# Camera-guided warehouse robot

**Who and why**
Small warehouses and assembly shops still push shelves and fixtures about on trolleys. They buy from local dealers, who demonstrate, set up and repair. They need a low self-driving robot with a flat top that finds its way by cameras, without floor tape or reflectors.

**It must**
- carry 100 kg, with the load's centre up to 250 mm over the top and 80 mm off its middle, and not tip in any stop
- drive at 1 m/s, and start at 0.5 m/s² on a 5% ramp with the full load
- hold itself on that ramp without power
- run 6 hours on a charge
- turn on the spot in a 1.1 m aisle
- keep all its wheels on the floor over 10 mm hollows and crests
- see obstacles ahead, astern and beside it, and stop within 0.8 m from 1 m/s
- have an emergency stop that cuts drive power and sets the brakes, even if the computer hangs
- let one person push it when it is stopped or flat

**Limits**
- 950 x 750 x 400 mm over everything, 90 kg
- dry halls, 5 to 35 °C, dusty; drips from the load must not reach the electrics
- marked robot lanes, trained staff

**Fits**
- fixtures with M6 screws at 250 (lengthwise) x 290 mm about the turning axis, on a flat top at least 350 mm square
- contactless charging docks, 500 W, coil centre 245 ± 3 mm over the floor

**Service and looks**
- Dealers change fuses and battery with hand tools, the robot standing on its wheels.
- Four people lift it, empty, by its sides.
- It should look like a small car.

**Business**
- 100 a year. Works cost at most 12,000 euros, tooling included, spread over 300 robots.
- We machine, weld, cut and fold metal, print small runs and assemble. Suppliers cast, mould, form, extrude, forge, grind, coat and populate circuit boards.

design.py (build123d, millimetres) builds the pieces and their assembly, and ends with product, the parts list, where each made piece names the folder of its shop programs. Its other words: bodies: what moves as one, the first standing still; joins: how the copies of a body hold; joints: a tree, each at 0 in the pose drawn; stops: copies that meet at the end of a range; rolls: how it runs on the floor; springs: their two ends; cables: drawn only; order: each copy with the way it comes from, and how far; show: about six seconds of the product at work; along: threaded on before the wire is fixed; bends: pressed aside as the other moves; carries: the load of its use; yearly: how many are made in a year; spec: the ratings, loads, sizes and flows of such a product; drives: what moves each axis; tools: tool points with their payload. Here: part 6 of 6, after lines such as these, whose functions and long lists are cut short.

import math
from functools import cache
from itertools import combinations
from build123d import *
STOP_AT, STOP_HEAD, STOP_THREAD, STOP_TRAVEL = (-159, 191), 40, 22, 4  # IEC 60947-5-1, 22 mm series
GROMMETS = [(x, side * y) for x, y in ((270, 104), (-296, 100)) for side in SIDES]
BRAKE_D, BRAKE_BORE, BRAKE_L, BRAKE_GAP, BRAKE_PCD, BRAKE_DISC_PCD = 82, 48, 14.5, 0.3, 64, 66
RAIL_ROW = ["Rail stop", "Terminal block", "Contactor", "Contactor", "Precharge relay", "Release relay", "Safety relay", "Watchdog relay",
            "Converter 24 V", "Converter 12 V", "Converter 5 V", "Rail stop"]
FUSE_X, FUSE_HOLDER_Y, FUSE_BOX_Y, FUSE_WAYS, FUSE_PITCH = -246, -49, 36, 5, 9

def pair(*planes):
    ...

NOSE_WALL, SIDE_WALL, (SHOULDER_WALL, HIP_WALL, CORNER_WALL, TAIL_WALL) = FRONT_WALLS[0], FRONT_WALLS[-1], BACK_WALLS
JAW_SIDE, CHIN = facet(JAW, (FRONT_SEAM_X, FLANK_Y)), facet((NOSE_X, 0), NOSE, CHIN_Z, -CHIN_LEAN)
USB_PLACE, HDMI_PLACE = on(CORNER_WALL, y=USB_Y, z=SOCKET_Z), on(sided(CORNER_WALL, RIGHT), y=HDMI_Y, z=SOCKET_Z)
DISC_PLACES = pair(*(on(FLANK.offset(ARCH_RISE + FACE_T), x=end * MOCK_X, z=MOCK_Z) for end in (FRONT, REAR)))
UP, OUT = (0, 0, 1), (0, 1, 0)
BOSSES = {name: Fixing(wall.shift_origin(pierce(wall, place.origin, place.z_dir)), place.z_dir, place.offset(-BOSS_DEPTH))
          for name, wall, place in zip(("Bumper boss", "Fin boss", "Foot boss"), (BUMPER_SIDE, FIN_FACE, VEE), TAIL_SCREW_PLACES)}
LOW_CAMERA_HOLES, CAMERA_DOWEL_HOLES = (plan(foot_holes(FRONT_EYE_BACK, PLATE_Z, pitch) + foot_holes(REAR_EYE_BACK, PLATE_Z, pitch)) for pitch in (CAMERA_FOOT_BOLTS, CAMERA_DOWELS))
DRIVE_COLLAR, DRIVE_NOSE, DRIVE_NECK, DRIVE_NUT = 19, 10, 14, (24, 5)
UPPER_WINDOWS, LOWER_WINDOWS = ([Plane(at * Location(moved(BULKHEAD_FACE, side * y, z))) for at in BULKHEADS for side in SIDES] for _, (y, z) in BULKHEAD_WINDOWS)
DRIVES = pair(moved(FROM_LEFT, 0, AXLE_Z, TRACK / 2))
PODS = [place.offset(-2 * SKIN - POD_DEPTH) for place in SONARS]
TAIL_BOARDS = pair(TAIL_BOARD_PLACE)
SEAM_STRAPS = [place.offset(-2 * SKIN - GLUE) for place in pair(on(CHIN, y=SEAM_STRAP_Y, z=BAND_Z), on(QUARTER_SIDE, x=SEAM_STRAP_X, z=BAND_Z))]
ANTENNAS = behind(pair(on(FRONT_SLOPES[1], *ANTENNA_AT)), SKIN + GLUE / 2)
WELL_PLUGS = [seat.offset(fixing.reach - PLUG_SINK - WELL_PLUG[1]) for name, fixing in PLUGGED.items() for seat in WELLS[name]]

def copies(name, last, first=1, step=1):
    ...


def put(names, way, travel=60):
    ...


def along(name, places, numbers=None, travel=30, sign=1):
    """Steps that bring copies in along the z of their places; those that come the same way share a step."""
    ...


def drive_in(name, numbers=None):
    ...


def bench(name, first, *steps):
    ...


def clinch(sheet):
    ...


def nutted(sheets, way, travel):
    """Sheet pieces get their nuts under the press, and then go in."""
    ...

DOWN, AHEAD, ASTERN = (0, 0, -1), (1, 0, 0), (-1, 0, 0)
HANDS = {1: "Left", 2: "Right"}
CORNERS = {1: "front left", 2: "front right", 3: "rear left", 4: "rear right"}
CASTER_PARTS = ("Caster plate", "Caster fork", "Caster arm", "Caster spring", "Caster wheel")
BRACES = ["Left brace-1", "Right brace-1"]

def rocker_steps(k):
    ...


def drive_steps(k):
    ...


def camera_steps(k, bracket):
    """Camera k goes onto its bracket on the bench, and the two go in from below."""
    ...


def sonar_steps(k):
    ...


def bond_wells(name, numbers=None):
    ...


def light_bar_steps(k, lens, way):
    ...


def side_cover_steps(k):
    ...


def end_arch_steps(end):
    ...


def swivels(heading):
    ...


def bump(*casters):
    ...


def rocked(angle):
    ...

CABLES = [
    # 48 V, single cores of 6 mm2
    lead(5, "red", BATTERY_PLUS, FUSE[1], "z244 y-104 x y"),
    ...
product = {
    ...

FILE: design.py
    # Supply rails, drivers and inputs:
    #   48 V, 40 A: battery > fuse > isolator > terminal block. From there two contactors in series feed the servo driver, which feeds each hub motor on three wires, with no more than the current for 15 N m.
    #               The three converters, the battery display and the service socket each have a 5 A outlet of the fuse box; the charger feeds the battery's own fused charging port with 10 A.
    #               All six fuses stand under the rear lid.
    #   24 V, 2.5 A: safety, watchdog, release and precharge relays, both contactor coils, the driver's logic (it keeps counting through a stop) and the two brakes (0.5 A each).
    #   12 V, 8 A: computer, vision unit, radio. The six cameras take 5 V from their USB ports, the front pair on the vision unit.
    #   5 V, 3 A: IO board, whose MOSFETs switch the light bars, tail lights, fan, watchdog and quick stop, and which reads the sonars, inertial sensor, selector and relay state.
    #   Each motor's Hall sensors and each encoder have their input on the driver, by way of the drive's plug. CAN links IO board, driver and battery.
    #   On the IO board only leads of one pin-out share a plug type (JST XH, PH or ZH, of two to four pins), and CAN and USB have a TVS array at their plugs.
    #   Stop: two break contacts of the button, in series with the selector's and the watchdog's, go to the safety relay, which drops the contactors. The brakes' supply runs through
    #         an auxiliary contact of each, so either one cuts motors and brakes; their mirror contacts lie in the relay's feedback loop, so a welded one blocks the reset.
    #   Obstacle stop: while no sonar sees anything within the stopping distance, the IO board feeds the driver's quick-stop input. Without that current the driver slows both
    #         wheels at 1 m/s2 and holds them; contactors and brakes stay as they are, and the robot goes on by itself 2 s after the way has cleared.
    #   Watchdog: the IO board pulses it, 5 V and 10 mA, while the computer answers and the wheels obey a quick stop. Only such a fault stops the pulses, and needs the reset.
    #   Reset: the first contactor closes and the precharge relay fills the driver through 22 ohm (2.5 A at most); only then does it close the second contactor.
    #   Pushing by hand: the selector's third position, which springs back unless it is held, opens the stop circuit, so the brakes close. Once it has been held for 3 s (a stop from
    #         full speed takes 1 s) the release relay puts both brakes on 24 V. That supply runs through the stop button's third break contact: pressing the button, or letting go
    #         of the selector, closes the brakes at once. With a flat battery and the isolator off, a 48 V, 5 Ah pack on the service socket gives that 24 V.
    #   A cable of several cores is drawn to one terminal of each unit, and the ties that hold the looms to the sheet are left out
    "cables": CABLES,
    "order": [
        # the weldment; it is powder coated before the grommets and edgings go in
        {"put": ["Chassis plate-1"]}, put(copies("Well end", 4), UP), *nutted(BRACES, UP, 60), *nutted(copies("Wheel well", 2), UP, 100), *nutted(copies("Bulkhead", 2), UP, 200),
        put(copies("Deck post", 4), UP), put(copies("Grommet", len(GROMMETS)), UP), *along("Upper edging", UPPER_WINDOWS), *along("Lower edging", LOWER_WINDOWS),
        # running gear and what is bolted on from below
        *rocker_steps(1), *rocker_steps(2), *drive_in("Block bolt"), put(copies("Drive socket", 2), DOWN), put(copies("Drive socket nut", 2), UP, 20),
        bench("tub", "Battery tub-1", put("Battery pad-1", UP, 100)), put("@tub", DOWN, 100), *drive_in("Tub screw"), put("Inertial sensor-1", UP), *drive_in("Sensor screw"),
        *nutted(copies("Front side bracket", 2) + copies("Rear side bracket", 2), DOWN, 140), *drive_in("Side bracket screw"),
        *nutted(copies("Nose bracket", 2) + copies("Skirt bracket", 2), DOWN, 60), *drive_in("Cover bracket screw"), put(copies("Camera dowel", len(CAMERA_DOWEL_HOLES)), DOWN, 20),
        *(step for k in range(1, 5) for step in camera_steps(k, "Front" if k < 3 else "Rear")), *drive_in("Low bracket screw"),
        *(put([f"{name}-{k}" for name in CASTER_PARTS] + [f"Caster wheel-{k + 4}"], DOWN, 140) for k in CORNERS), *drive_in("Caster bolt"), *drive_in("Front caster bolt"),
        *drive_steps(1), *drive_steps(2), *drive_in("Cap bolt"), {"put": copies("Drive plug", 2), "path": [[-DRIVE_NOSE - 2, 0, 0], [0, 0, -80]]},
        *(step for k in HANDS for step in (bench(f"sill {k}", f"Sill rail-{k}", put(f"Sill grip-{k}", DOWN), *clinch(f"Sill rail-{k}")), put(f"@sill {k}", DOWN, 140))),
        *drive_in("Sill rail screw"),
        # power
        put("Servo driver-1", AHEAD, 260), put(["Charger-1", "Speaker-1"], UP), *drive_in("Flange screw"),
        put("Fan guard-1", AHEAD), put(["Fan-1", "Fan rotor-1"], AHEAD), put("Fan guard-2", AHEAD), *drive_in("Fan screw"),
        bench("coil", "Coil bracket-1", put("Charging coil-1", AHEAD), *drive_in("Coil screw")), put("@coil", UP), *drive_in("Coil bracket screw"),
        put("DIN rail-1", UP), *drive_in("Rail screw"),
        *(put(f"{name}-{RAIL_ROW[:k + 1].count(name)}", UP, 180) for k, name in enumerate(RAIL_ROW)),
        bench("controls", "Switch panel-1", *clinch("Switch panel-1"), put(["Isolator-1", "Isolator handle-1"], ASTERN, 80), put(["Selector-1", "Selector handle-1"], ASTERN, 80), *drive_in("Switch screw"),
              put(["Stop button-1", "Stop button head-1"], ASTERN), put("Reset button-1", ASTERN), put(["Stop button nut-1", "Reset button nut-1"], AHEAD, 50),
              put(["Battery display-1", "Display glass-1"], AHEAD), *drive_in("Display screw")),
        put("@controls", UP, 200), *drive_in("Panel bolt"),
        # control
        put(copies("Tray spacer", 4), UP, 20), bench("tray", "Computer tray-1", put("Computer-1", UP), *drive_in("Computer screw")), put("@tray", UP, 140), *drive_in("Tray screw"),
        bench("left shelf", "Shelf-1", put(copies("Standoff", 4), DOWN), put("IO board-1", UP), *drive_in("Board screw")),
        bench("right shelf", "Shelf-2", put(["Vision unit-1", "Radio-1"], UP), *drive_in("Unit screw")),
        put("@left shelf", UP, 140), put("@right shelf", UP, 140), *drive_in("Shelf screw"),
        bench("rear frame", "Rear frame-1", *clinch("Rear frame-1"), *camera_steps(5, "Side"), *camera_steps(6, "Side"), *drive_in("High bracket screw"),
              put("Service socket-1", UP), put("Service socket nut-1", DOWN),
              put(["Fuse holder-1", "Main fuse-1"], DOWN), put(["Fuse box-1", *copies("Small fuse", FUSE_WAYS)], DOWN), *drive_in("Holder screw")),
        put("@rear frame", UP, 100), *nutted(["Front frame-1"], UP, 60), *drive_in("Frame screw"), put("Lid washer-1", UP), put(copies("Hatch spacer", 2), UP),
        # covers
        *(step for k in range(1, 6) for step in sonar_steps(k)),
        *side_cover_steps(1), *side_cover_steps(2), *drive_in("Side cover screw"), *drive_in("Sill screw"),
        bench("nose", "Front cover-1", put("Front skirt-1", DOWN), *along("Seam strap", SEAM_STRAPS, (1, 2), sign=-1), *end_arch_steps("nose"), *bond_wells("Jaw well"), *bond_wells("Nose well"),
              *(put(f"@sonar {k}", -PODS[k - 1].z_dir) for k in (1, 2)), put("Lamp frame-1", -CHIN.z_dir), *light_bar_steps(3, "Front lens-1", AHEAD)),
        put("@nose", AHEAD, 200), *drive_in("Front cover screw"),
        bench("tail", "Rear cover-1", put("Rear skirt-1", DOWN), *along("Seam strap", SEAM_STRAPS, (3, 4), sign=-1), *end_arch_steps("tail"), *bond_wells("Short well", (5, 6)), *bond_wells("Quarter well"), *bond_wells("Skirt well"),
              *(step for name, fixing in BOSSES.items() for step in along(name, pair(fixing.seat), sign=-1)), *along("Board backing", TAIL_BOARDS, sign=-1),
              *along("Tail light board", TAIL_BOARDS), *drive_in("Tail board screw"),
              *(put(f"{hand} tail lens-1", TAIL_BOARDS[k - 1].z_dir) for k, hand in HANDS.items()), *drive_in("Tail lens screw")),
        put("@tail", ASTERN, 200), *drive_in("Rear cover screw"),
        bench("rear upper", "Rear upper cover-1", *bond_wells("Crown well"), *bond_wells("Tail well"), *(put(f"@sonar {k}", -PODS[k - 1].z_dir) for k in (3, 4, 5)),
              put("USB socket-1", -USB_PLACE.z_dir, 20), put("HDMI socket-1", -HDMI_PLACE.z_dir, 20), *drive_in("Socket screw")),
        put("@rear upper", ASTERN, 200), *drive_in("Rear upper screw"),
        bench("roof", "Top cover-1", *bond_wells("Roof well"), *bond_wells("Brow well"), *bond_wells("Temple well"), *along("Antenna", ANTENNAS),
              put("Deck seal-1", DOWN), put(copies("Lid ledge", 2), DOWN), *(put(f"{hand} ledge tip-1", DRIVES[k - 1].z_dir) for k, hand in HANDS.items())),
        put("@roof", UP, 140), *drive_in("Top cover screw"), *along("Well plug", WELL_PLUGS, travel=20),
        bench("hatch", "Hatch-1", put("Hatch tongue-1", DOWN), put(copies("Hatch hook", 2), ASTERN)), put("@hatch", NOSE_WALL.y_dir, 120), put("Rear lid-1", UP), *drive_in("Hatch screw"),
        *along("Trim disc", DISC_PLACES), *drive_in("Disc screw"),
        # the battery goes in from above, with the robot on its wheels; only the top plate and the two straps come off to change it
        put("Battery-1", UP, 320), put(copies("Battery strap", 2), UP, 240), *drive_in("Strap screw"), put("Top plate-1", UP), *drive_in("Deck bolt"),
    ],
    "show": [{"light": True, "seconds": 0.3},
             {"move": {"selector": 45, "fan": 360}, "seconds": 0.4},
             {"move": {"roll": -300, "fan": 1080, **swivels(180)}, "seconds": 1.3},
             {"move": {"roll": -150, "fan": 1800, **swivels(0)}, "seconds": 0.9},
             {"move": {"roll": 150, "fan": 2520, **bump(1, 2), **rocked(-3)}, "seconds": 0.8},
             {"move": {"roll": 600, "fan": 3240, **bump(3, 4), **rocked(0)}, "seconds": 1.1},
             {"move": {"roll": 800, "fan": 3600, **bump()}, "seconds": 0.7},
             {"move": {"stop": STOP_TRAVEL, "left brake": BRAKE_GAP, "right brake": BRAKE_GAP}, "seconds": 0.4}],
}
